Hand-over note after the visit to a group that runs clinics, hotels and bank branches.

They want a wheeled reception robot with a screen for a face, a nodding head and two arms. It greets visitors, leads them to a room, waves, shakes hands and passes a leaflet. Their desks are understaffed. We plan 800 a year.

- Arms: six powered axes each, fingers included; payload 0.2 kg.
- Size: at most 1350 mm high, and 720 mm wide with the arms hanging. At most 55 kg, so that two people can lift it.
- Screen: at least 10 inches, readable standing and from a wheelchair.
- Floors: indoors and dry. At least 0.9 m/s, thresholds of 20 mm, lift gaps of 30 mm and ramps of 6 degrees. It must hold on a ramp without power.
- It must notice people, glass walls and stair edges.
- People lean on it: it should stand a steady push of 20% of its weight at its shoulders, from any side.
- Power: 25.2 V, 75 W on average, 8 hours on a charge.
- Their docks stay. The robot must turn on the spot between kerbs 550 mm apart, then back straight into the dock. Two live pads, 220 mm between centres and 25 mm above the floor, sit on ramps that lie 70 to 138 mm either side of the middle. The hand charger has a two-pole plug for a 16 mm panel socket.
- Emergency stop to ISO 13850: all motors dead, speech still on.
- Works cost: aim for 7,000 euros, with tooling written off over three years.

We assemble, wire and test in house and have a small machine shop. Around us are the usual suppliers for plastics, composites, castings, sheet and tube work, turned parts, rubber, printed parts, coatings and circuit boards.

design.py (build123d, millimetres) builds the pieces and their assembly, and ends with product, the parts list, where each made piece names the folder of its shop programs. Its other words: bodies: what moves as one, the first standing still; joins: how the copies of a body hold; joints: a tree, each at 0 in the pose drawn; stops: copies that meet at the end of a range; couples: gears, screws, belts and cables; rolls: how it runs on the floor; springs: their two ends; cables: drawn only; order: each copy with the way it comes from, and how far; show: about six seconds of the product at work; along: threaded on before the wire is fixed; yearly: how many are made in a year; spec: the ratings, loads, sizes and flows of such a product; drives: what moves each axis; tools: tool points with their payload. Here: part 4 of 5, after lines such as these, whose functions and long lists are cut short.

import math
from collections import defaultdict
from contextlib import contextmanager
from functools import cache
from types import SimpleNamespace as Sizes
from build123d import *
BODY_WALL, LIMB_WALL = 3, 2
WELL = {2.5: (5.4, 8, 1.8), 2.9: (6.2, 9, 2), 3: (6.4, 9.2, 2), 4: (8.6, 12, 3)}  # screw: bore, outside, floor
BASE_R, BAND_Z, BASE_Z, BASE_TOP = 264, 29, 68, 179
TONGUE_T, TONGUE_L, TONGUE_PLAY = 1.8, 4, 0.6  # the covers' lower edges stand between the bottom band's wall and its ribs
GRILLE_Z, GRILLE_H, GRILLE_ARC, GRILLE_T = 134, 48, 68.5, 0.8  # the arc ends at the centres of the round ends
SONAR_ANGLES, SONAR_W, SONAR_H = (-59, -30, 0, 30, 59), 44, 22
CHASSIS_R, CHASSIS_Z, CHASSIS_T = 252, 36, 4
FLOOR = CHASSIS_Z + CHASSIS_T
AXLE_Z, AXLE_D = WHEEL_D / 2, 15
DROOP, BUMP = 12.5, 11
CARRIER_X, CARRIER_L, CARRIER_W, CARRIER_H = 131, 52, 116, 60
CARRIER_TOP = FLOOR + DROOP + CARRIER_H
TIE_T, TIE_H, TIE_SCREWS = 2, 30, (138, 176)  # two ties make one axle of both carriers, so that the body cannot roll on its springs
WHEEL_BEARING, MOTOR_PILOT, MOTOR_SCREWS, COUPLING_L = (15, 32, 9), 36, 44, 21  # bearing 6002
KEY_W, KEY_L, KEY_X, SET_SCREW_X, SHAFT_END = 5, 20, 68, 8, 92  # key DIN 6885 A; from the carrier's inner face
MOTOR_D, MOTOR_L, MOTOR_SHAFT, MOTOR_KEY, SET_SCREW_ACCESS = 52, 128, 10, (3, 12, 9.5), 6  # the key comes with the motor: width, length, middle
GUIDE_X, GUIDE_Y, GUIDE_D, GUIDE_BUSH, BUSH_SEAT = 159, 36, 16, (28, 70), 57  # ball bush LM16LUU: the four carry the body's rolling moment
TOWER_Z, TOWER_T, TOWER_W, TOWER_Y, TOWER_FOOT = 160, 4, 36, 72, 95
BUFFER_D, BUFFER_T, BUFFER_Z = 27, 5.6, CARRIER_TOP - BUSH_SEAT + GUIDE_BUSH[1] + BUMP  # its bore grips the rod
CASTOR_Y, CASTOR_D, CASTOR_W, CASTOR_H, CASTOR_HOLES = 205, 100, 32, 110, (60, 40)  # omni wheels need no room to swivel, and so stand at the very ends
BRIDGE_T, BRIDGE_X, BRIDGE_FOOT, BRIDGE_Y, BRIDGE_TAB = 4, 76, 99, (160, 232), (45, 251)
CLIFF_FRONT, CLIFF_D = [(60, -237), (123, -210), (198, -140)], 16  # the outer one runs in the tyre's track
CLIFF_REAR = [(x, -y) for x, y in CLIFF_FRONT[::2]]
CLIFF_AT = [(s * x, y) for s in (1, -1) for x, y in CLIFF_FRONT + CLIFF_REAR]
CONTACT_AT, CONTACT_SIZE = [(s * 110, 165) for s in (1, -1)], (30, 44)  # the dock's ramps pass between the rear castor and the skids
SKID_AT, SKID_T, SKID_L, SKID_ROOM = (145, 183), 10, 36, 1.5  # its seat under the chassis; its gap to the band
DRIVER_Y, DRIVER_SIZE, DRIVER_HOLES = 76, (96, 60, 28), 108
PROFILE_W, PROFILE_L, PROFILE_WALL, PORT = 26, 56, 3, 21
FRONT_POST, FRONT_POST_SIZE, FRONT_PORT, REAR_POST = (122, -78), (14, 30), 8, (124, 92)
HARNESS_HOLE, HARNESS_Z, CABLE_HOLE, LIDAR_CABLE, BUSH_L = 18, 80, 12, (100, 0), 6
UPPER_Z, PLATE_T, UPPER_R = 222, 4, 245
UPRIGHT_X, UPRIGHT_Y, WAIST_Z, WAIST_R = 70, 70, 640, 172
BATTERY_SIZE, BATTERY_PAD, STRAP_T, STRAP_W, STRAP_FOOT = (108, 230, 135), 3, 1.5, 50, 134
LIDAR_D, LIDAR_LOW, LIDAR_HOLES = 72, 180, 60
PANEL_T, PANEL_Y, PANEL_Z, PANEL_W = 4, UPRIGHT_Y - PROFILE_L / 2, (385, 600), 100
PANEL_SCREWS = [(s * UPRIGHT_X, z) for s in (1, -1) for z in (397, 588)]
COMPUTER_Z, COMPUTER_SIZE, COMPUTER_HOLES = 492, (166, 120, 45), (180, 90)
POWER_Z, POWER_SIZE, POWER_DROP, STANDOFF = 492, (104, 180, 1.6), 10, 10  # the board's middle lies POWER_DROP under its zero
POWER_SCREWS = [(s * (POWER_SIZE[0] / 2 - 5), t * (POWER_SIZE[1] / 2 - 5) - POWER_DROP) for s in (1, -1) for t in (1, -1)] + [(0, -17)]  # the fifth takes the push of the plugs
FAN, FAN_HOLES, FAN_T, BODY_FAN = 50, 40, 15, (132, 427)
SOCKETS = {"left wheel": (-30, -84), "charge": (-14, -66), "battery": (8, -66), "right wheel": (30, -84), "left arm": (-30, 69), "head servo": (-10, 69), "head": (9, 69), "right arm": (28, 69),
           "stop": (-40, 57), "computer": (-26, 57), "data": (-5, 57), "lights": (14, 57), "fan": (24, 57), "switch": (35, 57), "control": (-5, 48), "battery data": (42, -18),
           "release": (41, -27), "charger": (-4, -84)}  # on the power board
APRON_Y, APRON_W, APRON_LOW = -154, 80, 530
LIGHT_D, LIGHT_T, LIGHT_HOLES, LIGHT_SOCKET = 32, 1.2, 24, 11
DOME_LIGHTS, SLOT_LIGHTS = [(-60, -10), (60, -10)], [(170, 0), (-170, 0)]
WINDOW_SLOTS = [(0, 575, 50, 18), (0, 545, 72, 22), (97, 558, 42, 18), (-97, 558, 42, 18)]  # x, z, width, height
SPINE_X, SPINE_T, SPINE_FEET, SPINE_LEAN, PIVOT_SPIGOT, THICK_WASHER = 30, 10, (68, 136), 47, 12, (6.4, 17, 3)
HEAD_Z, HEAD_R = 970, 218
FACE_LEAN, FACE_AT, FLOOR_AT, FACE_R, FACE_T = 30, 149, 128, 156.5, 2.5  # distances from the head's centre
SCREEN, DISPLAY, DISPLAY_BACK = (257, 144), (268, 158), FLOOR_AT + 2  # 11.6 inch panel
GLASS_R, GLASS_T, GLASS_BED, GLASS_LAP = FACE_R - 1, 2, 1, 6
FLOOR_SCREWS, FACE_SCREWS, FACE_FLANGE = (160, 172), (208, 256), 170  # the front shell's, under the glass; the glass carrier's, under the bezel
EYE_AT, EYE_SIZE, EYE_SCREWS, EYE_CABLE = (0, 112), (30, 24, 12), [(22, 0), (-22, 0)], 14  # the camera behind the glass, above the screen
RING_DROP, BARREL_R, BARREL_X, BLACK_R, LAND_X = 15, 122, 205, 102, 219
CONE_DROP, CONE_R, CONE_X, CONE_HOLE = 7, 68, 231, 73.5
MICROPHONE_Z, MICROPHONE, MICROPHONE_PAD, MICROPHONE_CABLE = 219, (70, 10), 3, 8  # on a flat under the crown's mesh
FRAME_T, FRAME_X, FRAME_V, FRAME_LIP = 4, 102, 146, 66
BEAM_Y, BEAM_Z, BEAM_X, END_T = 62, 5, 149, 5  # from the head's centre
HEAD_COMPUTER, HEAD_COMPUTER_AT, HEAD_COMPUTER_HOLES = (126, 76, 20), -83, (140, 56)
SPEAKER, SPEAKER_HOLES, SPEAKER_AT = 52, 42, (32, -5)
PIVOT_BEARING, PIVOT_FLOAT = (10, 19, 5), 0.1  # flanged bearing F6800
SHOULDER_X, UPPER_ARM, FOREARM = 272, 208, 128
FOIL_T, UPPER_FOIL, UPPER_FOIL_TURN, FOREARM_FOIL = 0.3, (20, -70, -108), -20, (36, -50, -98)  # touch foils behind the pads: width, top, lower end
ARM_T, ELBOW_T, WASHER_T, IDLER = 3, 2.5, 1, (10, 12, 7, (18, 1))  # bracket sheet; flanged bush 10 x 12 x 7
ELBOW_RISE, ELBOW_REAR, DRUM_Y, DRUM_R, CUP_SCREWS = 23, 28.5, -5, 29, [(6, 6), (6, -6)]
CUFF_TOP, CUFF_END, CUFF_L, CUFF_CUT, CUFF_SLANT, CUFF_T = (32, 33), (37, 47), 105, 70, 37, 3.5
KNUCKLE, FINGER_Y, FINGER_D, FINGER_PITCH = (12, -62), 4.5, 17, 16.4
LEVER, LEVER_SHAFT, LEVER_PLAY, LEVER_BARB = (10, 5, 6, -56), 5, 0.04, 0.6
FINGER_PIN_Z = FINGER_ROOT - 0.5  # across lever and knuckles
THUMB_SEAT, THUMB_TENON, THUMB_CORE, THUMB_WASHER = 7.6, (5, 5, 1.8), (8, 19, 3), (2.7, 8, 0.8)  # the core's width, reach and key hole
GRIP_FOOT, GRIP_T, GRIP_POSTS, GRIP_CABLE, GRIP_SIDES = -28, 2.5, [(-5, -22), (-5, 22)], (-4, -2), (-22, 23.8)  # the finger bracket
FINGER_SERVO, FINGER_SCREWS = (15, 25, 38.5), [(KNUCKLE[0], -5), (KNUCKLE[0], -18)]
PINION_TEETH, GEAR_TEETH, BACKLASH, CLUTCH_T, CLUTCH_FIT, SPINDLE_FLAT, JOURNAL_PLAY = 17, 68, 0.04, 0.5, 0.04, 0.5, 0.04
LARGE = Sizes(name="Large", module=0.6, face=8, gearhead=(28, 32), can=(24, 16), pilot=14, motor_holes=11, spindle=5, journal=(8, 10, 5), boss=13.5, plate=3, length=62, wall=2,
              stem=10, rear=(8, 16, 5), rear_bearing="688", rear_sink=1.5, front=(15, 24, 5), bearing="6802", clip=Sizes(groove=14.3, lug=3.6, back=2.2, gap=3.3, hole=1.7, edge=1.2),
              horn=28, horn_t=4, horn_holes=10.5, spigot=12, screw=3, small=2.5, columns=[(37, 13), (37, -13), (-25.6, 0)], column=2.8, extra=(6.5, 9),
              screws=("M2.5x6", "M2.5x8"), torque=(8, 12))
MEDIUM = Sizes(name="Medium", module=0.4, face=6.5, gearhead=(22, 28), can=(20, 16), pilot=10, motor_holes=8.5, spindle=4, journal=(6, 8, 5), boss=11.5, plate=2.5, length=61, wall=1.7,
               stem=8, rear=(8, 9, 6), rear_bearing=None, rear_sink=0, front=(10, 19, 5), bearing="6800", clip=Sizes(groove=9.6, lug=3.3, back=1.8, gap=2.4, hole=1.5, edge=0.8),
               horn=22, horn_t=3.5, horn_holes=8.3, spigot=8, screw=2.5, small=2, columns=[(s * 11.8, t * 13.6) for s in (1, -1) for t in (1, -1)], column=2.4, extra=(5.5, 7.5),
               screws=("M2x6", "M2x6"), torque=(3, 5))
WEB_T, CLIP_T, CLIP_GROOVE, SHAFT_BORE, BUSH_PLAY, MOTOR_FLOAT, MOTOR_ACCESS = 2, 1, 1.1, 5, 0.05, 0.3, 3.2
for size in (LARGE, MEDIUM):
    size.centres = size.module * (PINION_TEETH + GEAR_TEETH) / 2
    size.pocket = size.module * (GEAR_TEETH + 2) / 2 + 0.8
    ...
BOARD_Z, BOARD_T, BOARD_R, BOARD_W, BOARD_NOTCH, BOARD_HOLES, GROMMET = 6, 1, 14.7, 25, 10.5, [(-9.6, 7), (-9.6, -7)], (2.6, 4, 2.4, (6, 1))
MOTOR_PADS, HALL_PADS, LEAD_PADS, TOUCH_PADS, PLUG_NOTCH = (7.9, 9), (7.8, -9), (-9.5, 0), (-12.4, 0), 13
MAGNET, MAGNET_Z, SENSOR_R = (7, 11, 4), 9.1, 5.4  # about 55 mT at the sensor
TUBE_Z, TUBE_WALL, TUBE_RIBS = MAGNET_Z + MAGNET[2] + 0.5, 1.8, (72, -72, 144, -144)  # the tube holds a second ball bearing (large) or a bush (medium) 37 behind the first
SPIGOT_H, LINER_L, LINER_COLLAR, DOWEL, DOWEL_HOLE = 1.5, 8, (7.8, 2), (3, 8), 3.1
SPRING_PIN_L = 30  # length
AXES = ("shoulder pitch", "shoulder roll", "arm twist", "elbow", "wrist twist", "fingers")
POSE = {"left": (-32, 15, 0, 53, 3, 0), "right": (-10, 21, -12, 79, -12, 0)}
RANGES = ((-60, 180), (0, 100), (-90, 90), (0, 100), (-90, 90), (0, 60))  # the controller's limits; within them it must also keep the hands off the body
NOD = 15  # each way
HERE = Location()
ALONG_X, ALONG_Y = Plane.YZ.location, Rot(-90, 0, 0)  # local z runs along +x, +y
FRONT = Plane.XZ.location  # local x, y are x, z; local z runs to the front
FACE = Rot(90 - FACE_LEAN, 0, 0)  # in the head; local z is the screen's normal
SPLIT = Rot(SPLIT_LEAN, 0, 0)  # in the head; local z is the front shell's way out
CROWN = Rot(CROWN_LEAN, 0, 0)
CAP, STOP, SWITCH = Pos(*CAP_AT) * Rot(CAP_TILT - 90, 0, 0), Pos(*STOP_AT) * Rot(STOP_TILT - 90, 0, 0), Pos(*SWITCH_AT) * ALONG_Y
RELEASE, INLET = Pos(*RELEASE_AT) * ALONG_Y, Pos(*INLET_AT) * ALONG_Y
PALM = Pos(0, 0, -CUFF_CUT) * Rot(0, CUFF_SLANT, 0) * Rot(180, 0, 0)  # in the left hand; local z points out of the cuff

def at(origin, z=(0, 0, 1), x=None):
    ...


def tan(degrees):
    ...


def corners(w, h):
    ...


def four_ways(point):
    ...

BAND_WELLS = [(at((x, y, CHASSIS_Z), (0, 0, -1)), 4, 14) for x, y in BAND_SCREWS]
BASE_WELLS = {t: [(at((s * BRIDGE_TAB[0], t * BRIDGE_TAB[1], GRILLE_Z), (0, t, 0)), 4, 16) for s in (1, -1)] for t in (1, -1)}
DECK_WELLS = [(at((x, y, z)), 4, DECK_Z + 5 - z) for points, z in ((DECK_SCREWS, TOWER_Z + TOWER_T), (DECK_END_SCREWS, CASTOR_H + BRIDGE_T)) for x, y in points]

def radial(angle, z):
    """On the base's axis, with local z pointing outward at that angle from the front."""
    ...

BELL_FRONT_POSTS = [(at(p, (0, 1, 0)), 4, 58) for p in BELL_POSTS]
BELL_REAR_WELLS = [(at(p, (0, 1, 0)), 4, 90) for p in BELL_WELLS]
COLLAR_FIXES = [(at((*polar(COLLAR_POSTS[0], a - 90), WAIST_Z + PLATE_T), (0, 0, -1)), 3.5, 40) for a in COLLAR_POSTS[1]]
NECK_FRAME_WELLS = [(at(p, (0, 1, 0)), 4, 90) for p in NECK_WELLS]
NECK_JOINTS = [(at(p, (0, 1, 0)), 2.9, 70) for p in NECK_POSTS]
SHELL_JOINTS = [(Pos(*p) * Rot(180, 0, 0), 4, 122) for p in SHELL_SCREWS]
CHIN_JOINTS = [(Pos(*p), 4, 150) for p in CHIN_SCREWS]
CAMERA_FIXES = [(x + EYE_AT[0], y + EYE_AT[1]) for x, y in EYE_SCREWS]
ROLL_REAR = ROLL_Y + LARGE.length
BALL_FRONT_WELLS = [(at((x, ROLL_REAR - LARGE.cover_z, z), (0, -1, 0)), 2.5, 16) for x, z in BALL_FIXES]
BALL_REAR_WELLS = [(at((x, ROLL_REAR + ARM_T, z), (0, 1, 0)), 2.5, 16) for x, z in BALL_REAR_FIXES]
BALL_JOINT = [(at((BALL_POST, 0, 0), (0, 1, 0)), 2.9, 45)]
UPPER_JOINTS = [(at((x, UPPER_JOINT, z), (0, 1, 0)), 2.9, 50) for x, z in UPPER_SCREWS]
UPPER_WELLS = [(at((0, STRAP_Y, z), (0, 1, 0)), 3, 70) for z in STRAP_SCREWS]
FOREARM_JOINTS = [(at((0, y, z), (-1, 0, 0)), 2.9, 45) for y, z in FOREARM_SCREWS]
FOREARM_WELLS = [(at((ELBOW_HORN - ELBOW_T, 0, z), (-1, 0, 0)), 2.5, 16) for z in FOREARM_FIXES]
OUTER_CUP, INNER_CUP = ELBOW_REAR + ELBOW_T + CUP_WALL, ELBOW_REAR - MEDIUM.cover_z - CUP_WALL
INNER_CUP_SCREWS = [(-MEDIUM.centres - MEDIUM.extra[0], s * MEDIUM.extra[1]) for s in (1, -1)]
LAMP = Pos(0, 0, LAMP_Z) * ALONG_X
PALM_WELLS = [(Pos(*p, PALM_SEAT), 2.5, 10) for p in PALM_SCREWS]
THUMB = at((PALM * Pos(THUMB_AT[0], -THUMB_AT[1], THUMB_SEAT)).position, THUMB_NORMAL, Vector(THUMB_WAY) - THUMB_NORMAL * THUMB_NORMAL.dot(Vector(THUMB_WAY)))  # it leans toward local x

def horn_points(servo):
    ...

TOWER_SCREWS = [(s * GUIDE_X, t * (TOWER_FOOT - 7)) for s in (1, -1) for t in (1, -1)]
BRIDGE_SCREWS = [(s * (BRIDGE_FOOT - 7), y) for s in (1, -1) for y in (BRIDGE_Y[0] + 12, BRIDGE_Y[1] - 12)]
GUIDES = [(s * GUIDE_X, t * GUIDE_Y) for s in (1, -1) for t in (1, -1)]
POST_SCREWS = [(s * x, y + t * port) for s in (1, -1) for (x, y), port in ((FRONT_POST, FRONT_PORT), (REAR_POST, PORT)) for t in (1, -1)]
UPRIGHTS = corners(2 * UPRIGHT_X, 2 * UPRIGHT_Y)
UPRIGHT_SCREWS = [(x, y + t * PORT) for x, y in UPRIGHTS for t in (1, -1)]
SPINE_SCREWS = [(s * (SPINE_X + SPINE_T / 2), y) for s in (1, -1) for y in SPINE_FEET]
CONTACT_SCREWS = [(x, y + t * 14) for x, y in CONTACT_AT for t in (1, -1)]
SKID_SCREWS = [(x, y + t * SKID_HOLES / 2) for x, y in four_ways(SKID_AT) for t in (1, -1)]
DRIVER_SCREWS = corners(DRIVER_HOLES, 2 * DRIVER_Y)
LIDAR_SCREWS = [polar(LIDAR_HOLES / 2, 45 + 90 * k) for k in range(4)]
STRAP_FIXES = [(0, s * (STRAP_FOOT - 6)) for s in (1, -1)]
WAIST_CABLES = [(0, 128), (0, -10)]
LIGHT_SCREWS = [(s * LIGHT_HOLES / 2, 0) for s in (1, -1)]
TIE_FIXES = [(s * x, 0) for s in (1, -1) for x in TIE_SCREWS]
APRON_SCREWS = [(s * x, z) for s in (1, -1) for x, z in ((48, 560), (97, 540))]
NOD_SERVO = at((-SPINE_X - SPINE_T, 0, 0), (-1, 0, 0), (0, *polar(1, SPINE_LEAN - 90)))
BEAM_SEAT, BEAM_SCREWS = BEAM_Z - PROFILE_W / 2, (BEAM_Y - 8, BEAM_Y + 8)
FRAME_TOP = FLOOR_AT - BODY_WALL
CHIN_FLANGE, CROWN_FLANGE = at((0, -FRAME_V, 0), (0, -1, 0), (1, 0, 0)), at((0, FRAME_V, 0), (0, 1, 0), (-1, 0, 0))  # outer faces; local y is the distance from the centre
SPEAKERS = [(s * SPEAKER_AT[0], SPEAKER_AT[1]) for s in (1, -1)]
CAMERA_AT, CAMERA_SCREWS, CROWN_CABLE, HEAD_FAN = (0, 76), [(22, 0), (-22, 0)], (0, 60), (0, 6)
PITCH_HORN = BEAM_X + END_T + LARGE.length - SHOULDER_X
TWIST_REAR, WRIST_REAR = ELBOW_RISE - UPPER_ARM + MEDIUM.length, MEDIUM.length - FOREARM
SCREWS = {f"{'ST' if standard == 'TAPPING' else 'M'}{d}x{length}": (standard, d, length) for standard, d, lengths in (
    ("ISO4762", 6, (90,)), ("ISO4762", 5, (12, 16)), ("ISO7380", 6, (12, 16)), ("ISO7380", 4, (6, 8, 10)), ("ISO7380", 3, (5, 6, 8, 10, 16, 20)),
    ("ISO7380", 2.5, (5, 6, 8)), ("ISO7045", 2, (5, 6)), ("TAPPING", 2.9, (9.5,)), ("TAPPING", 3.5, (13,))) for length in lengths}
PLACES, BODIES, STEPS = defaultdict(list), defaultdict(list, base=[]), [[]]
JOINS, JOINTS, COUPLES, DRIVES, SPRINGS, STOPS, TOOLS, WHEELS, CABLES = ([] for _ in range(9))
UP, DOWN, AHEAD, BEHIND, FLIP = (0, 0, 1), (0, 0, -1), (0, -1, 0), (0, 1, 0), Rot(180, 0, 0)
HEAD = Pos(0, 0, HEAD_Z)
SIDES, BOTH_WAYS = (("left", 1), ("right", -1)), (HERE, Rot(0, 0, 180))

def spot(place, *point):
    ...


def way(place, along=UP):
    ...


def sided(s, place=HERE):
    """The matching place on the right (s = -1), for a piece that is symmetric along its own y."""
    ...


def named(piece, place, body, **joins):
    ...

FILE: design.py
def step(put, come, travel):
    """come is the way that the copies come from; without travel, it lists several moves."""
    moves = {"from": list(come), "travel": travel} if travel else {"path": [list(move) for move in come]}
    STEPS[-1].append({"put": put, **(moves if any("put" in earlier for earlier in STEPS[-1]) else {})})
    return put


def fit(piece, place, body="base", come=None, travel=60, **joins):
    return step([named(piece, place, body, **joins)], come or way(place), travel)[0]


def fit_all(piece, places, body="base", travel=60, **joins):
    """Copies that come the same way, each along its own z."""
    return step([named(piece, place, body, **joins) for place in places], way(places[0]), travel)


def screw(size, place, points, body="base"):
    return fit_all(f"Screw {size}", [place * Pos(*p) for p in points], body, SCREWS[size][2] + 4)


def screw_from_below(size, place, points, body="base"):
    return screw(size, place * FLIP, [(x, -y) for x, y in points], body)


def screw_wells(size, wells, body="base", frame=HERE):
    """Screws that bear on the floors of a cover's wells."""
    return fit_all(f"Screw {size}", [frame * place * Pos(0, 0, WELL[d][2]) for place, d, _ in wells], body, max(long for _, _, long in wells))


def bearing(name, place, seat, seat_body, shaft, shaft_body, come, travel=20):
    """Both rings go in together."""
    return step([named(f"Bearing {name} outer ring", place, seat_body, press=seat), named(f"Bearing {name} inner ring", place, shaft_body, press=shaft)], come, travel)


@contextmanager
def aside(name, come, travel):
    """What is fitted within is built aside, and then comes in as one."""
    STEPS.append([])
    yield
    steps = STEPS.pop()
    STEPS[-1].append({"group": name, "steps": steps})
    step([f"@{name}"], come, travel)


def hinge(name, on, place, axis, limits=None):
    """Each joint has the name of the body that it moves."""
    JOINTS.append({"name": name, "type": "hinge", "on": on, "moves": name, "at": spot(place, 0, 0, 0), "axis": way(place, axis), **({"range": list(limits)} if limits else {})})


def drive(joint, by, rated, peak, speed, **brake):
    DRIVES.append({"joint": joint, "by": by, "rated": rated, "peak": peak, "speed": speed, **brake})


def servo(size, joint, on, case_at, horn_at, speed, come, travel=80, lead=True):
    """One servo module: a brushless gearmotor, a 4:1 spur stage, and a ring that lets the gear slip on the hollow shaft if the arm is forced."""
    kind, rotor, back, front = f"{size.name} servo", f"{joint} rotor", way(case_at, DOWN), way(case_at)
    motor_at, board_at = case_at * Pos(size.centres, 0), case_at * Pos(0, 0, BOARD_Z)
    x, y, _ = way(case_at.inverse() * horn_at, (1, 0, 0))
    rotor_at = motor_at * Rot(0, 0, -math.degrees(math.atan2(y, x)) * GEAR_TEETH / PINION_TEETH)
    with aside(f"{joint} servo", come, travel):
        case = fit(f"{kind} case", case_at, on)
        rear_at, rear_ring = case_at * Pos(0, 0, TUBE_Z + size.rear_sink), []
        if size.rear_bearing:  # the shaft slides into it with retaining compound, so that only the front bearing sets its length; an arm's 5 N m put 140 N on each
            rear_ring = bearing(size.rear_bearing, rear_at, case, on, [], joint, back, 25)[1:]
        else:
            fit(f"{size.name} rear bush", rear_at, on, back, 25, press=case)
        motor, spindle = step([named(f"{kind} motor", motor_at, on), named(f"{kind} spindle", rotor_at, rotor)], back, 55)
        screw(size.screws[0], case_at * Pos(0, 0, size.floor_z), size.motor_screws, on)
        pinion = fit(f"{kind} pinion", rotor_at * Pos(0, 0, size.gear_z), rotor, travel=15, glue=spindle)
        with aside(f"{joint} output", front, 55):
            shaft = fit(f"{kind} shaft", horn_at, joint, glue=rear_ring)
            fit("Horn dowel", horn_at * Pos(size.horn_holes, 0, size.length - size.horn_t), joint, travel=10, press=shaft)
            cover = fit(f"{kind} cover", case_at, on, back)
            fit(f"{size.name} pinion bush", motor_at * Pos(0, 0, size.nose_z - size.journal[2]), on, travel=15, press=cover)
            bearing(size.bearing, case_at * Pos(0, 0, size.seat_z), cover, on, shaft, joint, back, 55)
            clutch = fit(f"{size.name} clutch ring", horn_at * Pos(0, 0, size.gear_z), joint, back, press=shaft)
            gear = fit(f"{kind} gear", horn_at * Pos(0, 0, size.gear_z), joint, back, press=clutch)
            fit(f"{size.name} circlip", horn_at * Pos(0, 0, size.gear_z - CLIP_T), joint, back, 40, snap=shaft)
        screw(size.screws[1], case_at * Pos(0, 0, size.cover_z), size.columns, on)
        fit("Ring magnet", horn_at * Pos(0, 0, MAGNET_Z), joint, back, 15, glue=shaft)
        board = fit("Servo board", board_at, on, back, 15)
        screw_from_below("M2x5", board_at, BOARD_HOLES, on)
        if lead:
            fit("Lead grommet", board_at * Pos(0, 0, GROMMET[2] - GROMMET[3][1]) * FLIP, on, travel=10, press=board)
    for (x, y), d in ((MOTOR_PADS, 1.5), (HALL_PADS, 1)):  # three phases; the Hall sensors' ribbon
        u, v, _ = Vector(x - size.centres, y).normalized() * size.can[0] / 2
        cable(d, (on, case_at, [(size.centres + u, v, 1), (x, y, BOARD_Z)]))
    if lead:  # behind the grommet the lead's four cores lie side by side
        x, low = LEAD_PADS[0], BOARD_Z - GROMMET[3][1]
        cable(1, (on, case_at, [(0, 0, low), (0, 0, 1.6), (x, 0, 1.6), (x, 0, BOARD_Z)]), finish="red rubber")
    axis = next(j["axis"] for j in JOINTS if j["name"] == joint)
    hinge(rotor, on, Pos(motor_at.position), axis)
    COUPLES.append({"follows": rotor, "drive": joint, "ratio": -GEAR_TEETH / PINION_TEETH, "between": [pinion, gear]})
    drive(joint, [motor, spindle], *size.torque, speed)


def fit_liner(size, joint, horn_at):
    shaft = next(copy for copy in BODIES[joint] if "servo shaft" in copy)
    fit("Shaft liner", horn_at * Pos(0, 0, size.length + SPIGOT_H - LINER_L), joint, travel=15, glue=shaft)


# ---------------------------------------------------------------- the base goes together
def fit_wheel_drive(side, turn):
    axle, sprung, wheel = turn * at((CARRIER_X, 0, AXLE_Z), (1, 0, 0), (0, 1, 0)), "suspension", f"{side} wheel"
    out, back = way(axle), way(axle, DOWN)
    with aside(f"{side} wheel drive", UP, 180):
        carrier = fit("Wheel carrier", axle, sprung)
        fit_all("Ball bush", [turn * Pos(*p, CARRIER_TOP - BUSH_SEAT) for p in GUIDES[:2]], sprung, press=carrier)
        rings = bearing("6002", axle * Pos(0, 0, COUPLING_L), carrier, sprung, [], wheel, back, 35)[1:]
        fit("Bearing spacer", axle * Pos(0, 0, COUPLING_L + WHEEL_BEARING[2]), wheel, travel=30)
        rings += bearing("6002", axle * Pos(0, 0, CARRIER_L - WHEEL_BEARING[2]), carrier, sprung, [], wheel, out, 35)[1:]
        fit("Wheel shaft", axle, wheel, back, 100, press=rings)
        motor = step([named("Wheel motor", axle, sprung), named("Wheel motor shaft", axle, wheel)], back, 20)
        screw_from_below("M5x16", axle * Pos(0, 0, -8), corners(MOTOR_SCREWS, MOTOR_SCREWS), sprung)
        fit("Set screw", axle * Pos(0, MOTOR_SHAFT / 2 + 6, SET_SCREW_X) * ALONG_Y, wheel, travel=30)  # it takes the play out of the key's seat
        fit("Parallel key", axle * ALONG_X * Pos(0, KEY_X, AXLE_D / 2 - 3) * Rot(0, 0, 90), wheel, travel=10)
        tyre = fit("Drive wheel", axle, wheel)
        fit("Wheel washer", axle * Pos(0, 0, SHAFT_END + 0.5), wheel, travel=15)
        screw("M6x12", axle * Pos(0, 0, SHAFT_END + 2.1), [(0, 0)], wheel)
    hinge(wheel, sprung, Pos(axle.position), (1, 0, 0))
    drive(wheel, motor, 4, 10, 750, brake=True)
    WHEELS.append([wheel, tyre])


def fit_sprung_axle():
    """The ties' screws are tightened with the carriers on their rods, and so take up the scatter between the two sides."""
    JOINTS.append({"name": "suspension", "type": "slide", "on": "base", "moves": "suspension", "at": [0, 0, AXLE_Z], "axis": list(UP), "range": [-DROOP, BUMP]})
    for (side, _), turn in zip(SIDES, BOTH_WAYS):
        fit_wheel_drive(side, turn)
    rods = fit_all("Guide rod", [Pos(*p, FLOOR) for p in GUIDES], travel=130)
    screw_from_below("M6x12", Pos(0, 0, CHASSIS_Z), GUIDES)
    for turn in BOTH_WAYS:
        flank = turn * Pos(0, -CARRIER_W / 2, CARRIER_TOP - TIE_H / 2) * FRONT
        fit("Axle tie", flank, "suspension", travel=20)
        screw("M6x12", flank * Pos(0, 0, TIE_T), TIE_FIXES, "suspension")
    step([named("Bump sleeve", Pos(*p, BUFFER_Z), "base", press=bar) for p, bar in zip(GUIDES, rods)], UP, 40)
    for spring, p in zip(fit_all("Suspension spring", [Pos(*p, CARRIER_TOP) for p in GUIDES]), GUIDES):
        SPRINGS.append({"copy": spring, "from": ["base", [*p, TOWER_Z]], "to": ["suspension", [*p, CARRIER_TOP]]})
    fit_all("Spring tower", [turn * Pos(GUIDE_X, 0) for turn in BOTH_WAYS], travel=130)
    screw("M4x8", Pos(0, 0, FLOOR + TOWER_T), TOWER_SCREWS)
    screw("M6x12", Pos(0, 0, TOWER_Z + TOWER_T), GUIDES)
    STOPS.extend([{"joint": "suspension", "at": -DROOP, "between": ["Wheel carrier-1", "Chassis plate-1"]}, {"joint": "suspension", "at": BUMP, "between": ["Ball bush-1", "Bump sleeve-1"]}])


def fit_castor(end, turn):
    wheel, top = f"{end} castor wheel", Pos(spot(turn, 0, CASTOR_Y, CASTOR_H))
    hub = top * Pos(0, 0, CASTOR_D / 2 - CASTOR_H) * ALONG_X
    fit("Castor bridge", turn, travel=100)
    screw("M4x8", turn * Pos(0, 0, FLOOR + BRIDGE_T), BRIDGE_SCREWS)
    _, tyre = step([named("Castor fork", top, "base"), named("Castor wheel", hub, wheel)], DOWN, 120)
    screw_from_below("M6x16", top * Pos(0, 0, -2.5), corners(*CASTOR_HOLES))
    fit_all("Lock nut M6", [top * Pos(*p, BRIDGE_T) for p in corners(*CASTOR_HOLES)], travel=15)
    hinge(wheel, "base", hub, UP)
    WHEELS.append([wheel, tyre])


def fit_base():
    fit("Chassis plate", HERE)
    fit_all("Wheel driver", [Pos(0, s * DRIVER_Y, FLOOR) for s in (1, -1)])
    screw("M4x6", Pos(0, 0, FLOOR + 2), DRIVER_SCREWS)
    step([named("Charging contact", Pos(x, y, CHASSIS_Z), "base") for x, y in CONTACT_AT], DOWN, 30)  # the lidar finds the dock by its shape, and the robot backs onto it
    screw("M4x10", Pos(0, 0, FLOOR), CONTACT_SCREWS)
    fit_sprung_axle()
    for end, turn in zip(("rear", "front"), BOTH_WAYS):
        fit_castor(end, turn)
    for piece, (x, y), turn in (("Front post", FRONT_POST, 0), ("Rear post", REAR_POST, 180)):
        posts = fit_all(piece, [Pos(x, y, FLOOR), Pos(-x, y, FLOOR) * Rot(0, 0, turn)])
    for (_, s), bar in zip(SIDES, posts):
        fit("Large cable bush", at((s * (REAR_POST[0] - PROFILE_W / 2), REAR_POST[1], FLOOR + HARNESS_Z), (-s, 0, 0)), travel=10, press=bar)
    screw_from_below("M6x16", Pos(0, 0, CHASSIS_Z), POST_SCREWS)
    with aside("bottom band", DOWN, 80):
        band = fit("Bottom band", HERE)
        fit_all("Cliff sensor", [Pos(x, y, BAND_Z + BODY_WALL) for x, y in CLIFF_AT], glue=band)
    screw_wells("M4x8", BAND_WELLS)
    step([named("Corner skid", Pos(x, y, CHASSIS_Z) * BOTH_WAYS[y < 0], "base") for x, y in four_ways(SKID_AT)], DOWN, 30)
    screw("ST3.5x13", Pos(0, 0, FLOOR), SKID_SCREWS)
    fit("Slot deck", HERE, travel=80)
    screw_wells("M4x8", DECK_WELLS)


def fit_lights(plate, face, centres):
    """Light boards on standoffs, which are clinched in from the plate's far face."""
    step([named("Standoff", face * Pos(*c) * Pos(*p), "base", press=plate) for c in centres for p in LIGHT_SCREWS], way(face, DOWN), 15)
    for centre in centres:
        fit("Light board", face * Pos(*centre, STANDOFF), travel=20)
        screw("M3x5", face * Pos(*centre, STANDOFF + LIGHT_T), LIGHT_SCREWS)

def fit_body_frame():
    deck, panel, apron = Pos(0, 0, UPPER_Z + PLATE_T), Pos(0, PANEL_Y) * FRONT, Pos(0, APRON_Y) * FRONT
    with aside("body frame", UP, 80):
        plate = fit("Upper deck", HERE)
        fit_lights(plate, deck * FLIP, SLOT_LIGHTS)
        fit("Small cable bush", deck * Pos(*LIDAR_CABLE), travel=10, press=plate)
        fit("Lidar", Pos(0, 0, UPPER_Z), come=DOWN)
        screw("M3x10", deck, LIDAR_SCREWS)
        fit_all("Rear upright", [deck * Pos(x, y) for x, y in UPRIGHTS if y > 0])
        screw_from_below("M6x16", Pos(0, 0, UPPER_Z), [p for p in UPRIGHT_SCREWS if p[1] > 0])
        with aside("electronics", AHEAD, 80):
            sheet, face = fit("Electronics panel", panel), panel * Pos(0, 0, PANEL_T)
            fit("Large cable bush", face * Pos(0, PANEL_Z[1] - 20), travel=10, press=sheet)
            power = face * Pos(0, POWER_Z) * Rot(0, 180, 0)
            step([named("Standoff", power * Pos(*p), "base", press=sheet) for p in POWER_SCREWS], AHEAD, 15)
            fit("Power board", power * Pos(0, 0, STANDOFF))
            screw("M3x5", power * Pos(0, 0, STANDOFF + POWER_SIZE[2]), POWER_SCREWS)
            fit("Navigation computer", face * Pos(0, COMPUTER_Z))
            screw("M4x6", face * Pos(0, COMPUTER_Z, 2), corners(*COMPUTER_HOLES))
            fit("Fan", face * Pos(*BODY_FAN))
            screw("M3x20", face * Pos(*BODY_FAN, FAN_T), corners(FAN_HOLES, FAN_HOLES)[::3])
        screw("M4x10", face, PANEL_SCREWS)
        fit_all("Front upright", [deck * Pos(x, y) for x, y in UPRIGHTS if y < 0])
        screw_from_below("M6x16", Pos(0, 0, UPPER_Z), [p for p in UPRIGHT_SCREWS if p[1] < 0])
    screw("M6x16", deck, POST_SCREWS)
    with aside("battery", [(0, 0, 5), (0, -400, 0)], None):
        battery = fit("Battery", deck * Pos(0, 0, BATTERY_PAD))
        fit("Battery pad", deck, come=DOWN, glue=battery)
        fit("Battery strap", deck, travel=150)
    screw("M4x6", deck * Pos(0, 0, STRAP_T), STRAP_FIXES)
    with aside("waist", UP, 130):
        waist, under = fit("Waist plate", HERE), Pos(0, 0, WAIST_Z)
        fit_lights(waist, under, DOME_LIGHTS)
        fit("Small cable bush", under * Pos(*WAIST_CABLES[1], PLATE_T), travel=10, press=waist)
        fit("Depth camera", apron)
        fit_all("Chest sonar", [apron * Pos(x, z) for x, z, _, _ in WINDOW_SLOTS[2:]])
        screw_from_below("M3x10", apron * Pos(0, 0, -PLATE_T), APRON_SCREWS)
        fit("Left spine plate", Pos(SPINE_X, 0) * ALONG_X, come=UP)
        fit("Right spine plate", Pos(-SPINE_X - SPINE_T, 0) * ALONG_X, come=UP)
        screw_from_below("M6x12", under, SPINE_SCREWS[::2])
        screw_from_below("M6x16", under, SPINE_SCREWS[1::2])
    screw("M6x16", Pos(0, 0, WAIST_Z + PLATE_T), UPRIGHT_SCREWS)


# ---------------------------------------------------------------- the head goes together
def fit_neck():
    dish = fit("Inner neck cover", HERE, come=way(SPLIT), travel=420)
    fit("Head shield", HEAD * SPLIT, travel=300, glue=dish)
    with aside("collar", AHEAD, 300):
        collar = fit("Waist collar", HERE)
        fit("Waist dome", HERE, come=DOWN, travel=90, glue=collar)
    screw_from_below("ST3.5x13", Pos(0, 0, WAIST_Z), [tuple(place.position)[:2] for place, _, _ in COLLAR_FIXES])
    neck = fit("Outer neck cover", HERE, come=BEHIND, travel=260)
    screw_wells("M4x8", NECK_FRAME_WELLS)
    screw_wells("ST2.9x9.5", NECK_JOINTS)
    fit("Neck cap", CAP, travel=15, glue=neck)


def fit_head():
    face, split = HEAD * FACE, HEAD * SPLIT
    chin, crown, nod, horn = face * CHIN_FLANGE, face * CROWN_FLANGE, HEAD * NOD_SERVO, face * sided(-1, Pos(SPINE_X + SPINE_T, 0) * ALONG_X)
    hinge("head", "base", HEAD, (1, 0, 0), (-NOD, NOD))
    with aside("rear head shell", way(split), 330):  # it lies in the shield until the front shell takes it
        rear = fit("Rear head shell", split, "head")
        fit_all("Insert", [split * place for place, _, _ in CHIN_JOINTS], "head", 30, press=rear)
    servo(LARGE, "head", "base", nod, horn, 45, [(-8, 0, 0), way(split, (0, 0, 220))], None, lead=False)
    screw_from_below("M3x16", nod * Pos(0, 0, -SPINE_T), LARGE.columns)
    fit("Shoulder beam", HEAD * Pos(-BEAM_X, BEAM_Y, BEAM_Z) * at((0, 0, 0), (1, 0, 0), (0, 0, -1)), come=(1, 0, 0), travel=400)
    fit_all("Screw M5x12", [HEAD * Pos(s * (SPINE_X + SPINE_T / 2), y, BEAM_SEAT + PROFILE_WALL) for s in (1, -1) for y in BEAM_SCREWS], travel=40)
    with aside("head frame", [(-5, 0, 0), way(split, (0, 0, 260))], None):
        frame = fit("Head frame", face, "head")
        computer = face * Pos(0, HEAD_COMPUTER_AT, FRAME_TOP - FRAME_T) * FLIP
        fit("Head computer", computer, "head", travel=30)
        screw("M3x6", computer * Pos(0, 0, 2), corners(*HEAD_COMPUTER_HOLES), "head")
        for centre in SPEAKERS:
            speaker = chin * Pos(*centre, -FRAME_T) * FLIP
            fit("Loudspeaker", speaker, "head", travel=30)
            screws = [named("Screw M3x6", speaker * Pos(*p, 2), "head") for p in corners(SPEAKER_HOLES, SPEAKER_HOLES)[1:3]]
            step(screws, [way(speaker, (0, 0, 40)), way(face, (0, 0, -120))], None)
        fit("Chin camera", chin * Pos(*CAMERA_AT), "head", travel=20)
        screw_from_below("M3x10", chin * Pos(*CAMERA_AT, -FRAME_T), CAMERA_SCREWS, "head")
        for hole in (crown * Pos(*CROWN_CABLE), face * Pos(*EYE_AT, FRAME_TOP - FRAME_T) * FLIP):
            fit("Small cable bush", hole, "head", travel=10, press=frame)
        fit("Fan", crown * Pos(*HEAD_FAN), "head", travel=20)
        screw("M3x20", crown * Pos(*HEAD_FAN, FAN_T), corners(FAN_HOLES, FAN_HOLES)[::3], "head")
    screw("M3x8", horn * Pos(0, 0, LARGE.length + FRAME_T), horn_points(LARGE), "head")
    axis, end = HEAD * ALONG_X, FRAME_X + FRAME_T + 1
    pivot = fit("Head pivot", axis * Pos(0, 0, SPINE_X + SPINE_T), travel=75)
    bearing("F6800", axis * Pos(0, 0, end - PIVOT_BEARING[2]), frame, "head", pivot, "base", way(axis))
    fit("Pivot washer", axis * Pos(0, 0, end + PIVOT_FLOAT), travel=10)
    screw("M6x90", axis * Pos(0, 0, end + PIVOT_FLOAT + 1.6), [(0, 0)])
    past_cheek = [(-15, 0, 0), way(face, (0, 85, 60)), (200, 0, 0)]
    fit("Thick washer", axis * Pos(0, 0, SPINE_X) * FLIP, come=past_cheek, travel=None)
    fit("Lock nut M6", axis * Pos(0, 0, SPINE_X - THICK_WASHER[2]) * FLIP, come=past_cheek, travel=None)
    return rear


def fit_shoulder_drive(side, s):
    joint, rear = f"{side} {AXES[0]}", sided(s, at((BEAM_X + END_T, 0, 0), (1, 0, 0), DOWN))
    with aside(f"{side} shoulder drive", (s, 0, 0), 90):
        fit("Beam end plate", HEAD * Pos(BEAM_X if s > 0 else -BEAM_X - END_T, 0) * ALONG_X)
        servo(LARGE, joint, "base", HEAD * rear, arm_frames(side, s)[0] * Pos(-s * SHOULDER_X, 0) * rear, 90, (s, 0, 0))
        screw_from_below("M3x10", HEAD * rear * Pos(0, 0, -END_T), LARGE.columns)
    fit_all("Screw M6x16", [at((s * (BEAM_X + END_T), BEAM_Y + t * PORT, HEAD_Z + BEAM_Z), (s, 0, 0)) for t in (1, -1)], travel=20)


def fit_head_covers(rear):
    face, split = HEAD * FACE, HEAD * SPLIT
    with aside("front head shell", way(split), 260):
        front = fit("Front head shell", split, "head")
        fit_all("Insert", [split * place for place, _, _ in SHELL_JOINTS], "head", 30, press=front)
        fit("Chin window", split, "head", way(split, AHEAD), 10, glue=front)
        pad = fit("Microphone pad", HEAD * CROWN * Pos(0, 0, MICROPHONE_Z), "head", travel=20, glue=front)
        fit("Microphone array", HEAD * CROWN * Pos(0, 0, MICROPHONE_Z + MICROPHONE_PAD), "head", travel=20, glue=pad)
        fit("Crown mesh", HEAD * CROWN, "head", travel=30, glue=front)
    fit_all("Shell washer", [face * Pos(*p, FLOOR_AT) for p in corners(*FLOOR_SCREWS)], "head", 10)
    screw("M4x8", face * Pos(0, 0, FLOOR_AT + 1), corners(*FLOOR_SCREWS), "head")
    fit("Face camera", face * Pos(*EYE_AT, FLOOR_AT), "head", travel=30)
    screw("M3x10", face * Pos(0, 0, FLOOR_AT + 2), CAMERA_FIXES, "head")
    for joints in (SHELL_JOINTS, CHIN_JOINTS):
        screw_wells("M4x10", joints, "head", split)
    with aside("face", way(face), 60):
        carrier = fit("Glass carrier", face, "head")
        bed = fit("Glass bed", face * Pos(0, 0, FACE_AT - GLASS_T - GLASS_BED), "head", travel=10, glue=carrier)
        glass = fit("Cover glass", face * Pos(0, 0, FACE_AT - GLASS_T), "head", travel=10, glue=bed)
        fit("Display", face, "head", way(face, DOWN), 30, glue=glass)
    screw("M4x10", face * Pos(0, 0, FLOOR_AT + FACE_T), corners(*FACE_SCREWS), "head")
    fit("Face bezel", face, "head", glue=carrier)
    for _, s in SIDES:
        outward = at((0, 0, 0), (s, 0, 0), (0, s, 0))
        silver = fit("Silver ring", HEAD * Pos(0, 0, -RING_DROP) * outward, "head", travel=30, glue=rear)
        black = fit("Black ring", HEAD * Pos(0, 0, -RING_DROP) * outward, "head", travel=30, glue=silver)
        fit("Shoulder cone", HEAD * Pos(0, 0, -CONE_DROP) * outward, "head", travel=30, glue=black)


# ---------------------------------------------------------------- an arm goes together
def arm_frames(side, s):
    pitch, roll, twist, bend, wrist, grip = POSE[side]
    ball = Pos(s * SHOULDER_X, 0, HEAD_Z) * Rot(-pitch, 0, 0)
    upper = ball * Rot(0, -s * roll, 0)
    elbow = upper * Pos(0, 0, -UPPER_ARM) * Rot(0, 0, -s * twist)
    forearm = elbow * Rot(-bend, 0, 0)
    hand = forearm * Pos(0, 0, -FOREARM) * Rot(0, 0, -s * wrist)
    return ball, upper, elbow, forearm, hand, hand * Pos(s * KNUCKLE[0], FINGER_Y, KNUCKLE[1]) * Rot(0, s * grip, 0)


def arm_hinges(side, s):
    names = [f"{side} {axis}" for axis in AXES]
    axes = ((-1, 0, 0), (0, -s, 0), (0, 0, -s), (-1, 0, 0), (0, 0, -s), (0, s, 0))
    for name, on, frame, axis, limits, posed in zip(names, ["base", *names], arm_frames(side, s), axes, RANGES, POSE[side]):
        hinge(name, on, frame, axis, [limit - posed for limit in limits])


def fit_hand(side, s):
    (*_, wrist, grip), (*_, hand, fingers), own = [f"{side} {axis}" for axis in AXES], arm_frames(side, s), side.capitalize()
    down, lamp = way(hand, DOWN), hand * sided(s, LAMP)
    cuff = fit(f"{own} cuff", hand, wrist, down)
    fit("Wrist washer", hand * Pos(0, 0, -CUFF_T - WASHER_T) * sided(s), wrist, down, 110)
    screw_from_below("M2.5x8", hand * Pos(0, 0, -CUFF_T - WASHER_T), horn_points(MEDIUM), wrist)
    fit_liner(MEDIUM, wrist, hand * Pos(0, 0, MEDIUM.length) * FLIP)
    with aside(f"{side} finger drive", down, 80):
        bracket, foot = fit(f"{own} finger bracket", hand, wrist), hand * Pos(0, 0, GRIP_FOOT)
        fit("Hand cable bush", foot * Pos(s * GRIP_CABLE[0], GRIP_CABLE[1]), wrist, travel=10, press=bracket)
        unit = step([named("Finger servo", hand * Pos(s * KNUCKLE[0], 0), wrist), named("Finger spline", fingers, grip)], down, 50)
        screw("M2.5x6", foot, [(s * x, y) for x, y in FINGER_SCREWS], wrist)
        lever = fit("Finger lever", fingers, grip, way(fingers, BEHIND), 7)
        screw("M3x5", fingers * ALONG_Y * Pos(0, 0, LEVER[1] / 2), [(0, 0)], grip)
        fit("Light board", lamp * Pos(0, 0, GRIP_SIDES[1]), wrist, travel=10)
        screw("M2.5x5", lamp * Pos(0, 0, GRIP_SIDES[1] + LIGHT_T), LIGHT_SCREWS, wrist)
    screw_from_below("ST2.9x9.5", foot * Pos(0, 0, -GRIP_T), [(s * x, y) for x, y in GRIP_POSTS], wrist)
    drive(grip, unit, 0.5, 1, 150)
    with aside(f"{side} palm", down, 60):
        palm, root = fit(f"{own} palm", hand * Pos(0, 0, -CUFF_CUT) * Rot(0, s * CUFF_SLANT, 0) * FLIP, wrist), hand * sided(s, THUMB)
        with aside(f"{side} thumb", way(root), 10):
            core = fit("Thumb core", root, wrist)
            fit("Thumb", root, wrist, overmould=core)
        inside = root * Pos(0, 0, -LIMB_WALL) * FLIP
        fit("Thumb washer", inside, wrist, travel=10)
        screw("M2.5x6", inside * Pos(0, 0, THUMB_WASHER[2]), [(0, 0)], wrist)
    screw_wells("M2.5x5", [(sided(s, PALM * place), d, long) for place, d, long in PALM_WELLS], wrist, hand)
    fit("Fingers", fingers, grip, way(fingers, DOWN), 35, press=lever)
    fit("Finger pin", fingers * Pos(0, SPRING_PIN_L / 2, FINGER_PIN_Z) * ALONG_Y, grip, press=lever)
    for piece in ("Hand light ring", "Hand light disc"):
        fit(piece, hand * sided(s), wrist, way(lamp), 15, glue=cuff)
    TOOLS.append({"on": palm, "at": spot(hand, 0, 0, -CUFF_CUT - 20), "payload_kg": 0.2})


def fit_arm(side, s):
    (pitch, roll, twist, bend, wrist, _), (ball, upper, elbow, forearm, hand, _), own = [f"{side} {axis}" for axis in AXES], arm_frames(side, s), side.capitalize()
    turned, outward, inward = Rot(0, 90 - 90 * s, 0), (s, 0, 0), (-s, 0, 0)
    roll_at = sided(s, at((0, ROLL_REAR, 0), AHEAD, (-1, 0, 0)))
    twist_at = sided(s, at((0, 0, TWIST_REAR), DOWN, (-1, 0, 0)))
    bend_at = sided(s, at((ELBOW_REAR, 0, 0), (-1, 0, 0), AHEAD))
    wrist_at = sided(s, at((0, 0, WRIST_REAR), DOWN, (1, 0, 0)))
    with aside(f"{side} shoulder bracket", way(ball, outward), 40):
        bracket = fit("Shoulder bracket", ball * turned, pitch)
        fit("Idler bush", ball * Pos(0, ROLL_REAR + IDLER[2] - IDLER[3][1]) * FRONT, pitch, travel=12, press=bracket)
    screw("M3x6", ball * turned * ALONG_X * Pos(0, 0, PITCH_HORN + ARM_T), horn_points(LARGE), pitch)
    fit_liner(LARGE, pitch, ball * sided(s, Pos(PITCH_HORN - LARGE.length, 0) * ALONG_X))
    servo(LARGE, roll, pitch, ball * roll_at, upper * roll_at, 90, [way(ball, move) for move in ((0, -7.4, 0), (s * 4, 0, 0), (0, -80, 0))], None)
    screw_from_below("M3x8", ball * roll_at * Pos(0, 0, -ARM_T), LARGE.columns, pitch)
    for piece, come, wells in (("Front ball cover", AHEAD, BALL_FRONT_WELLS), ("Rear ball cover", BEHIND, BALL_REAR_WELLS)):
        fit(piece, ball * turned, pitch, way(ball, come))
        screw_wells("M2.5x5", wells, pitch, ball * turned)
    screw_wells("ST2.9x9.5", BALL_JOINT, pitch, ball * turned)
    with aside(f"{side} upper arm", way(upper, AHEAD), 80):
        fit("Upper arm strap", upper, roll)
        servo(MEDIUM, twist, roll, upper * twist_at, elbow * Pos(0, 0, UPPER_ARM) * twist_at, 120, way(upper, DOWN))
        screw_from_below("M2.5x8", upper * twist_at * Pos(0, 0, -ARM_T), MEDIUM.columns, roll)
        fit(f"{own} elbow bracket", elbow, twist, way(elbow, DOWN))
        screw_from_below("M2.5x6", elbow * Pos(0, 0, ELBOW_RISE - ELBOW_T), horn_points(MEDIUM), twist)
        servo(MEDIUM, bend, twist, elbow * bend_at, forearm * bend_at, 120, [way(elbow, (-s * 2.5, 0, 0)), way(elbow, (0, 0, -80))], None)
        screw_from_below("M2.5x8", elbow * bend_at * Pos(0, 0, -ELBOW_T), MEDIUM.columns, twist)
        for half, end, points in (("outer", OUTER_CUP, CUP_SCREWS), ("inner", INNER_CUP, INNER_CUP_SCREWS)):
            come = (math.copysign(1, s * end), 0, 0)
            fit(f"{own} {half} elbow cup", elbow, twist, way(elbow, come))
            fit_all("Screw M2.5x5", [elbow * at((s * end, y, z), come) for y, z in points], twist, 10)
    screw("M3x6", upper * roll_at * Pos(0, 0, LARGE.length + ARM_T), horn_points(LARGE), roll)
    fit_liner(LARGE, roll, upper * roll_at)
    with aside(f"{side} front arm cover", way(upper, AHEAD), 80):
        covers = [fit(f"{own} front arm cover", upper, roll)]
        fit("Upper arm foil", upper * sided(s, Rot(0, 0, UPPER_FOIL_TURN)), roll, way(upper, inward), 20, glue=covers[0])
    covers.append(fit(f"{own} rear arm cover", upper, roll, way(upper, BEHIND), 80))
    screw_wells("M3x5", UPPER_WELLS, roll, upper)
    screw_wells("ST2.9x9.5", [(sided(s, place), d, long) for place, d, long in UPPER_JOINTS], roll, upper)
    fit("Upper arm pad", upper * sided(s), roll, way(upper, outward), 20, glue=covers)
    with aside(f"{side} forearm", way(forearm, inward), 80):
        fit("Forearm bracket", forearm * sided(s), bend)
        servo(MEDIUM, wrist, bend, forearm * wrist_at, hand * Pos(0, 0, FOREARM) * wrist_at, 150, way(forearm, DOWN))
        screw_from_below("M2.5x8", forearm * wrist_at * Pos(0, 0, -ELBOW_T), MEDIUM.columns, bend)
    screw("M2.5x6", forearm * bend_at * Pos(0, 0, MEDIUM.length + ELBOW_T), horn_points(MEDIUM), bend)
    fit_liner(MEDIUM, bend, forearm * bend_at)
    with aside(f"{side} outer forearm cover", way(forearm, outward), 60):
        outer = fit(f"{own} outer forearm cover", forearm, bend)
        fit("Forearm foil", forearm * sided(s), bend, way(forearm, inward), 20, glue=outer)
    fit(f"{own} inner forearm cover", forearm, bend, way(forearm, inward))
    screw_wells("M2.5x5", FOREARM_WELLS, bend, forearm * sided(s))
    screw_wells("ST2.9x9.5", [(sided(s, place), d, long) for place, d, long in FOREARM_JOINTS], bend, forearm)
    fit(f"{own} forearm pad", forearm, bend, way(forearm, outward), 15, glue=outer)
    fit_hand(side, s)


# ---------------------------------------------------------------- the covers close the body
def fit_body_covers():
    with aside("front bell shell", AHEAD, 280):
        shell = fit("Front bell shell", HERE)
        fit_all("Insert", [place for place, _, _ in BELL_FRONT_POSTS], travel=30, press=shell)
    fit_all("Screw M4x10", [place * Pos(0, 0, PLATE_T) for place, _, _ in BELL_FRONT_POSTS], travel=18)
    fit("Sensor window", HERE, come=AHEAD, glue=shell)
    with aside("rear bell shell", BEHIND, 280):
        fit("Rear bell shell", HERE)
        step([named("Stop button", STOP, "base"), named("Stop button head", STOP, "base")], way(STOP), 50)
        fit("Stop button nut", STOP * Pos(0, 0, -BODY_WALL) * FLIP)
        for piece, place in (("Main switch", SWITCH), ("Brake release", RELEASE)):
            fit(piece, place)
            fit(f"{piece} nut", place * Pos(0, 0, -BODY_WALL) * FLIP)
        inside = INLET * Pos(0, 0, -BODY_WALL)
        socket = named("Charge socket", inside, "base")
        step([socket, named("Charge socket insert", inside, "base", crimp=socket), named("Charge socket pins", inside, "base")], AHEAD, 30)
        fit("Charge socket nut", INLET * Pos(0, 0, -2), travel=20)
    screw_wells("M4x8", BELL_REAR_WELLS)
    with aside("front base cover", [(0, 0, TONGUE_L + 0.5), (0, -280, 0)], None):
        cover = fit("Front base cover", HERE)
        for angle in SONAR_ANGLES:
            fit("Base sonar", Rot(0, 0, angle), come=way(Rot(0, 0, angle), BEHIND), travel=30, glue=cover)
    fit("Rear base cover", HERE, come=[(0, 0, TONGUE_L + 0.5), (0, 280, 0)], travel=None)
    for wells in BASE_WELLS.values():
        screw_wells("M4x8", wells)
    fit("Sonar grille", HERE, come=AHEAD, travel=200, glue=cover)


# ---------------------------------------------------------------- cables
def cable(d, *runs, finish="black rubber"):
    """Each run is a body, a frame and corners in it. A corner is rounded to three diameters and a little more."""
    marks = [(body, Vector(spot(frame, *p))) for body, frame, points in runs for p in points]
    legs = [b - a for (_, a), (_, b) in zip(marks, marks[1:])]
    backs = [0, *(3.1 * d * tan(a.get_angle(b) / 2) for a, b in zip(legs, legs[1:])), 0]
    through = []
    for (first, a), (second, b), leg, start, end in zip(marks, marks[1:], legs, backs, backs[1:]):
        along, share = leg.normalized(), min(1, leg.length / (start + end + 1e-6))
        ends = [(first, a + along * start * share), (second, b - along * end * share)]
        through += [[body, list(p), list(along)] for body, p in ends[:1 + (leg.length - start - end > 1)]]
    CABLES.append({"d": d, "finish": finish, "through": through})


def fixed(*points):
    return "base", HERE, points


def plug(socket, out=26):
    """The last two corners of a cable that is plugged into the power board."""
    (x, z), y = SOCKETS[socket], PANEL_Y - PANEL_T + STANDOFF + POWER_SIZE[2]
    return (-x, y + 6 + out, POWER_Z + z), (-x, y + 6, POWER_Z + z)


def up_the_post(s, lane):
    """In at the side of a rear post, and out above the upper deck."""
    x, y = s * REAR_POST[0], REAR_POST[1] + lane
    return (s * 92, y, FLOOR + HARNESS_Z), (x, y, FLOOR + HARNESS_Z), (x, y, 330)

def wire_base():
    top, front = FLOOR + DRIVER_SIZE[2], PANEL_Y - PANEL_T - COMPUTER_SIZE[2] / 2
    low, high = COMPUTER_Z - COMPUTER_SIZE[1] / 2, COMPUTER_Z + COMPUTER_SIZE[1] / 2
    lid = UPPER_Z + PLATE_T + BATTERY_PAD + BATTERY_SIZE[2]
    cable(6, fixed((-34, 92, lid), (-34, 92, 395), (-8, 104, 426), *plug("battery")[1:]), finish="red rubber")
    cable(3, fixed((-46, 88, lid), (-46, 88, 400), *plug("battery data", 32)))
    for side, s in SIDES:
        y = s * DRIVER_Y
        cable(5, fixed((s * 40, y, top), (s * 40, y, 145)), ("suspension", HERE, [(s * 55, 0, 145), (s * 55, 0, AXLE_Z + MOTOR_D / 2)]))
        lead = [(20, y + 15, top), (20, y + 15, FLOOR + HARNESS_Z)] if s > 0 else [(-5, y, top), (-5, y, 160), (-5, 40, 160), (-50, REAR_POST[1] - 4.5, FLOOR + HARNESS_Z)]
        cable(5, fixed(*lead, *up_the_post(s, -4.5), (s * 105, 118, plug(f"{side} wheel")[0][2]), *plug(f"{side} wheel", 62)))
        x, y = CONTACT_AT[s < 0]
        cable(3, fixed((x, y, CHASSIS_Z), (x, y, 80), (s * 92, 128, 112), *up_the_post(s, 0.5), (s * 108, 128, 405), (15 + 2.5 * s, 128, 405), (15 + 2.5 * s, 100, 426), (15 + 2.5 * s, *plug("charge")[1][1:])),
              finish="red rubber" if s > 0 else "black rubber")
    sonars = [radial(angle, GRILLE_Z) for angle in SONAR_ANGLES]
    for first, second in zip(sonars, sonars[1:]):
        cable(2.5, ("base", first, [(10, 0, BASE_R - 18), (10, 0, BASE_R - 36)]), ("base", second, [(-10, 0, BASE_R - 36), (-10, 0, BASE_R - 18)]))
    (a, b), (u, v), eye = *CLIFF_REAR, BAND_Z + BODY_WALL + 12
    for _, s in SIDES:  # a front cliff sensor plugs into the sonar above it; the rear ones form a chain
        for (x, y), angle, aside_by in zip(CLIFF_FRONT, (SONAR_ANGLES[3], *SONAR_ANGLES[3:]), (-12, 12, -12)):
            sonar = radial(s * angle, GRILLE_Z) * Pos(s * aside_by, -15, BASE_R - 12)
            cable(2.5, fixed((s * x, y, eye), (s * x, y, 75), spot(sonar, 0, -25, 0), spot(sonar, 0, 0, 0)))
        cable(2.5, fixed((s * (u - 2), v, eye), (s * (u - 2), v, 62), (s * (a + 2), v, 62), (s * (a + 2), b, 62), (s * (a + 2), b, eye)))
    cable(2.5, fixed((a - 2, b, eye), (a - 2, b, 58), (a - 2, v - 5, 58), (2 - a, v - 5, 58), (2 - a, b, 58), (2 - a, b, eye)))
    for s, start in ((1, [(0, 18 - BASE_R, GRILLE_Z + 8), (0, -190, 150), (70, -40, 150), (70, 70, 140)]), (-1, [(-u - 2, v, eye), (-u - 2, v, 72), (-80, v - 8, 100), (-80, REAR_POST[1] + 5, FLOOR + HARNESS_Z)])):
        cable(3, fixed(*start, *up_the_post(s, 5), (s * 112, 60, 375), (s * 60, front, 385), (s * 60, front, low)))
    cable(3, fixed((LIDAR_D / 2 + 2, 0, UPPER_Z - 12), (*LIDAR_CABLE, UPPER_Z - 12), (*LIDAR_CABLE, 360), (45, front, 390), (45, front, low)))
    for x, z, to in ((0, 560, 0), (97, 558, 60), (-97, 558, -60)):
        cable(3, fixed((x, APRON_Y, z), (x, -120, z), (x, -25, 575), (to, front, 575), (to, front, high)))
    for socket, x, z in (("computer", 4.5, 0), ("data", -4.5, 0), ("control", 0, -4.5)):
        bush = PANEL_Z[1] - 20 + z
        cable(4, fixed((x, front - 6, high), (x, front - 6, bush), (x, 90 + 2 * z, bush), plug(socket, 32 + 2 * z)[0], plug(socket)[1]))
    cable(3, fixed((BODY_FAN[0], PANEL_Y - PANEL_T, BODY_FAN[1]), (BODY_FAN[0], 112, BODY_FAN[1] + 20), (-21, 112, 520), *plug("fan")))
    # the rear bell shell's four leads hang in loops, and are plugged in while it stands 300 behind its seat
    for d, socket, place, deep, x, fold in ((3, "stop", STOP, 34, 60, 340), (4, "switch", SWITCH, 30, -150, 250), (3, "release", RELEASE, 30, 30, 250), (4, "charger", INLET, 15, -25, 245)):
        end = plug(socket)[1]
        cable(d, fixed(spot(place, 0, 0, -deep), spot(place, 0, 0, -deep - 20), (x, 170, fold), (x, 140, fold), (end[0], 134, end[2]), end))
    (x0, y0), (x1, y1), z = *DOME_LIGHTS, WAIST_Z + STANDOFF + LIGHT_T
    cable(2.5, fixed((x0, y0 + LIGHT_SOCKET, z), (x0, y0 + LIGHT_SOCKET, z + 11), (0, y0, z + 11), (0, y0, 622), (-7, 88, 612), *plug("lights", 36)))
    cable(2.5, fixed((x0, y0 - LIGHT_SOCKET, z), (x0, y0 - LIGHT_SOCKET, z + 16), (x1, y1 + LIGHT_SOCKET, z + 16), (x1, y1 + LIGHT_SOCKET, z)))
    (x2, _), (x3, _), (u, v), under = *SLOT_LIGHTS, LIDAR_CABLE, UPPER_Z + PLATE_T - STANDOFF - LIGHT_T
    cable(2.5, fixed((x1, y1 - LIGHT_SOCKET, z), (x1, y1 - LIGHT_SOCKET, z + 11), (3, y0 - 1, z + 11), (3, y0 - 1, 618), (u + 3, v - 1, 600), (u + 3, v - 1, under - 12), (x2, -LIGHT_SOCKET, under - 12), (x2, -LIGHT_SOCKET, under)))
    cable(2.5, fixed((x2, LIGHT_SOCKET, under), (x2, LIGHT_SOCKET, under - 12), (0, 50, under - 12), (x3, -LIGHT_SOCKET, under - 12), (x3, -LIGHT_SOCKET, under)))


def spine_lane(x, shift=0):
    """Through the waist plate, and between the spine's plates into the head."""
    return [(x, y + shift, z) for y, z in ((128, 615), (130, 740), (165, 790), (150, 835), (70, 905))]


def up_the_spine(socket, x):
    return *plug(socket, 45)[::-1], *spine_lane(x)


def wire_head():
    face, low, y = HEAD * FACE, FRAME_TOP - FRAME_T - HEAD_COMPUTER[2], HEAD_COMPUTER_AT
    front, high, bush = PANEL_Y - PANEL_T - COMPUTER_SIZE[2] / 2, COMPUTER_Z + COMPUTER_SIZE[1] / 2, PANEL_Z[1] - 15.5
    cable(5, fixed(*up_the_spine("head", -4), (-4, 12, HEAD_Z - 8)), ("head", face, [(-4, -5, 45), (-4, y + 25, 72), (-4, y + 25, low)]))
    cable(4, fixed((0, front - 14, high), (0, front - 14, bush), (0, 122, bush), *spine_lane(0, -6)[1:4], (4, 64, 900), (4, 8, HEAD_Z - 10)),
          ("head", face, [(4, -9, 45), (8, y + 25, 72), (8, y + 25, low)]), finish="blue rubber")  # Ethernet between the two computers
    cable(3.5, fixed(*up_the_spine("head servo", 4)[:-1], (4, 80, 885), (4, -20, HEAD_Z - 55)), ("base", HEAD * NOD_SERVO, [(0, 48, -20), (0, 48, BOARD_Z - 1), (0, BOARD_W / 2, BOARD_Z - 1)]))
    for points in ([(0, y + 38, low + 8), (0, -34, low + 8), (-80, -34, low + 8), (-80, 15, low + 8), (0, 15, low + 8), (0, 15, DISPLAY_BACK)],  # a loop, to lift the face off
                   *([(x, y - 10, low), (x, y - 10, v), (x, FRAME_T + 28 - FRAME_V, v)] for x, v in SPEAKERS),
                   [(0, y - 28, low), (0, y - 28, CAMERA_AT[1]), (0, -FRAME_V, CAMERA_AT[1])],
                   [(45, y + 20, low), (45, y + 20, 88), (*EYE_AT, 88), (*EYE_AT, FLOOR_AT)],
                   [(-30, y + 20, low), (-30, y + 20, 80), (0, 115, HEAD_FAN[1]), (0, FRAME_V, HEAD_FAN[1])]):
        cable(2.5, ("head", face, points))
    cable(2.5, ("head", face, [(30, y + 20, low), (30, y + 20, 80), (0, 115, CROWN_CABLE[1]), (0, FRAME_V + 14, CROWN_CABLE[1]),
                               (80, FRAME_V + 14, CROWN_CABLE[1]), (80, FRAME_V + 26, 34), (0, FRAME_V + 30, 32)]),  # a loop, to lift the shell off
          ("head", HEAD * CROWN, [(0, 0, MICROPHONE_Z - 25), (0, 0, MICROPHONE_Z + MICROPHONE_PAD)]))
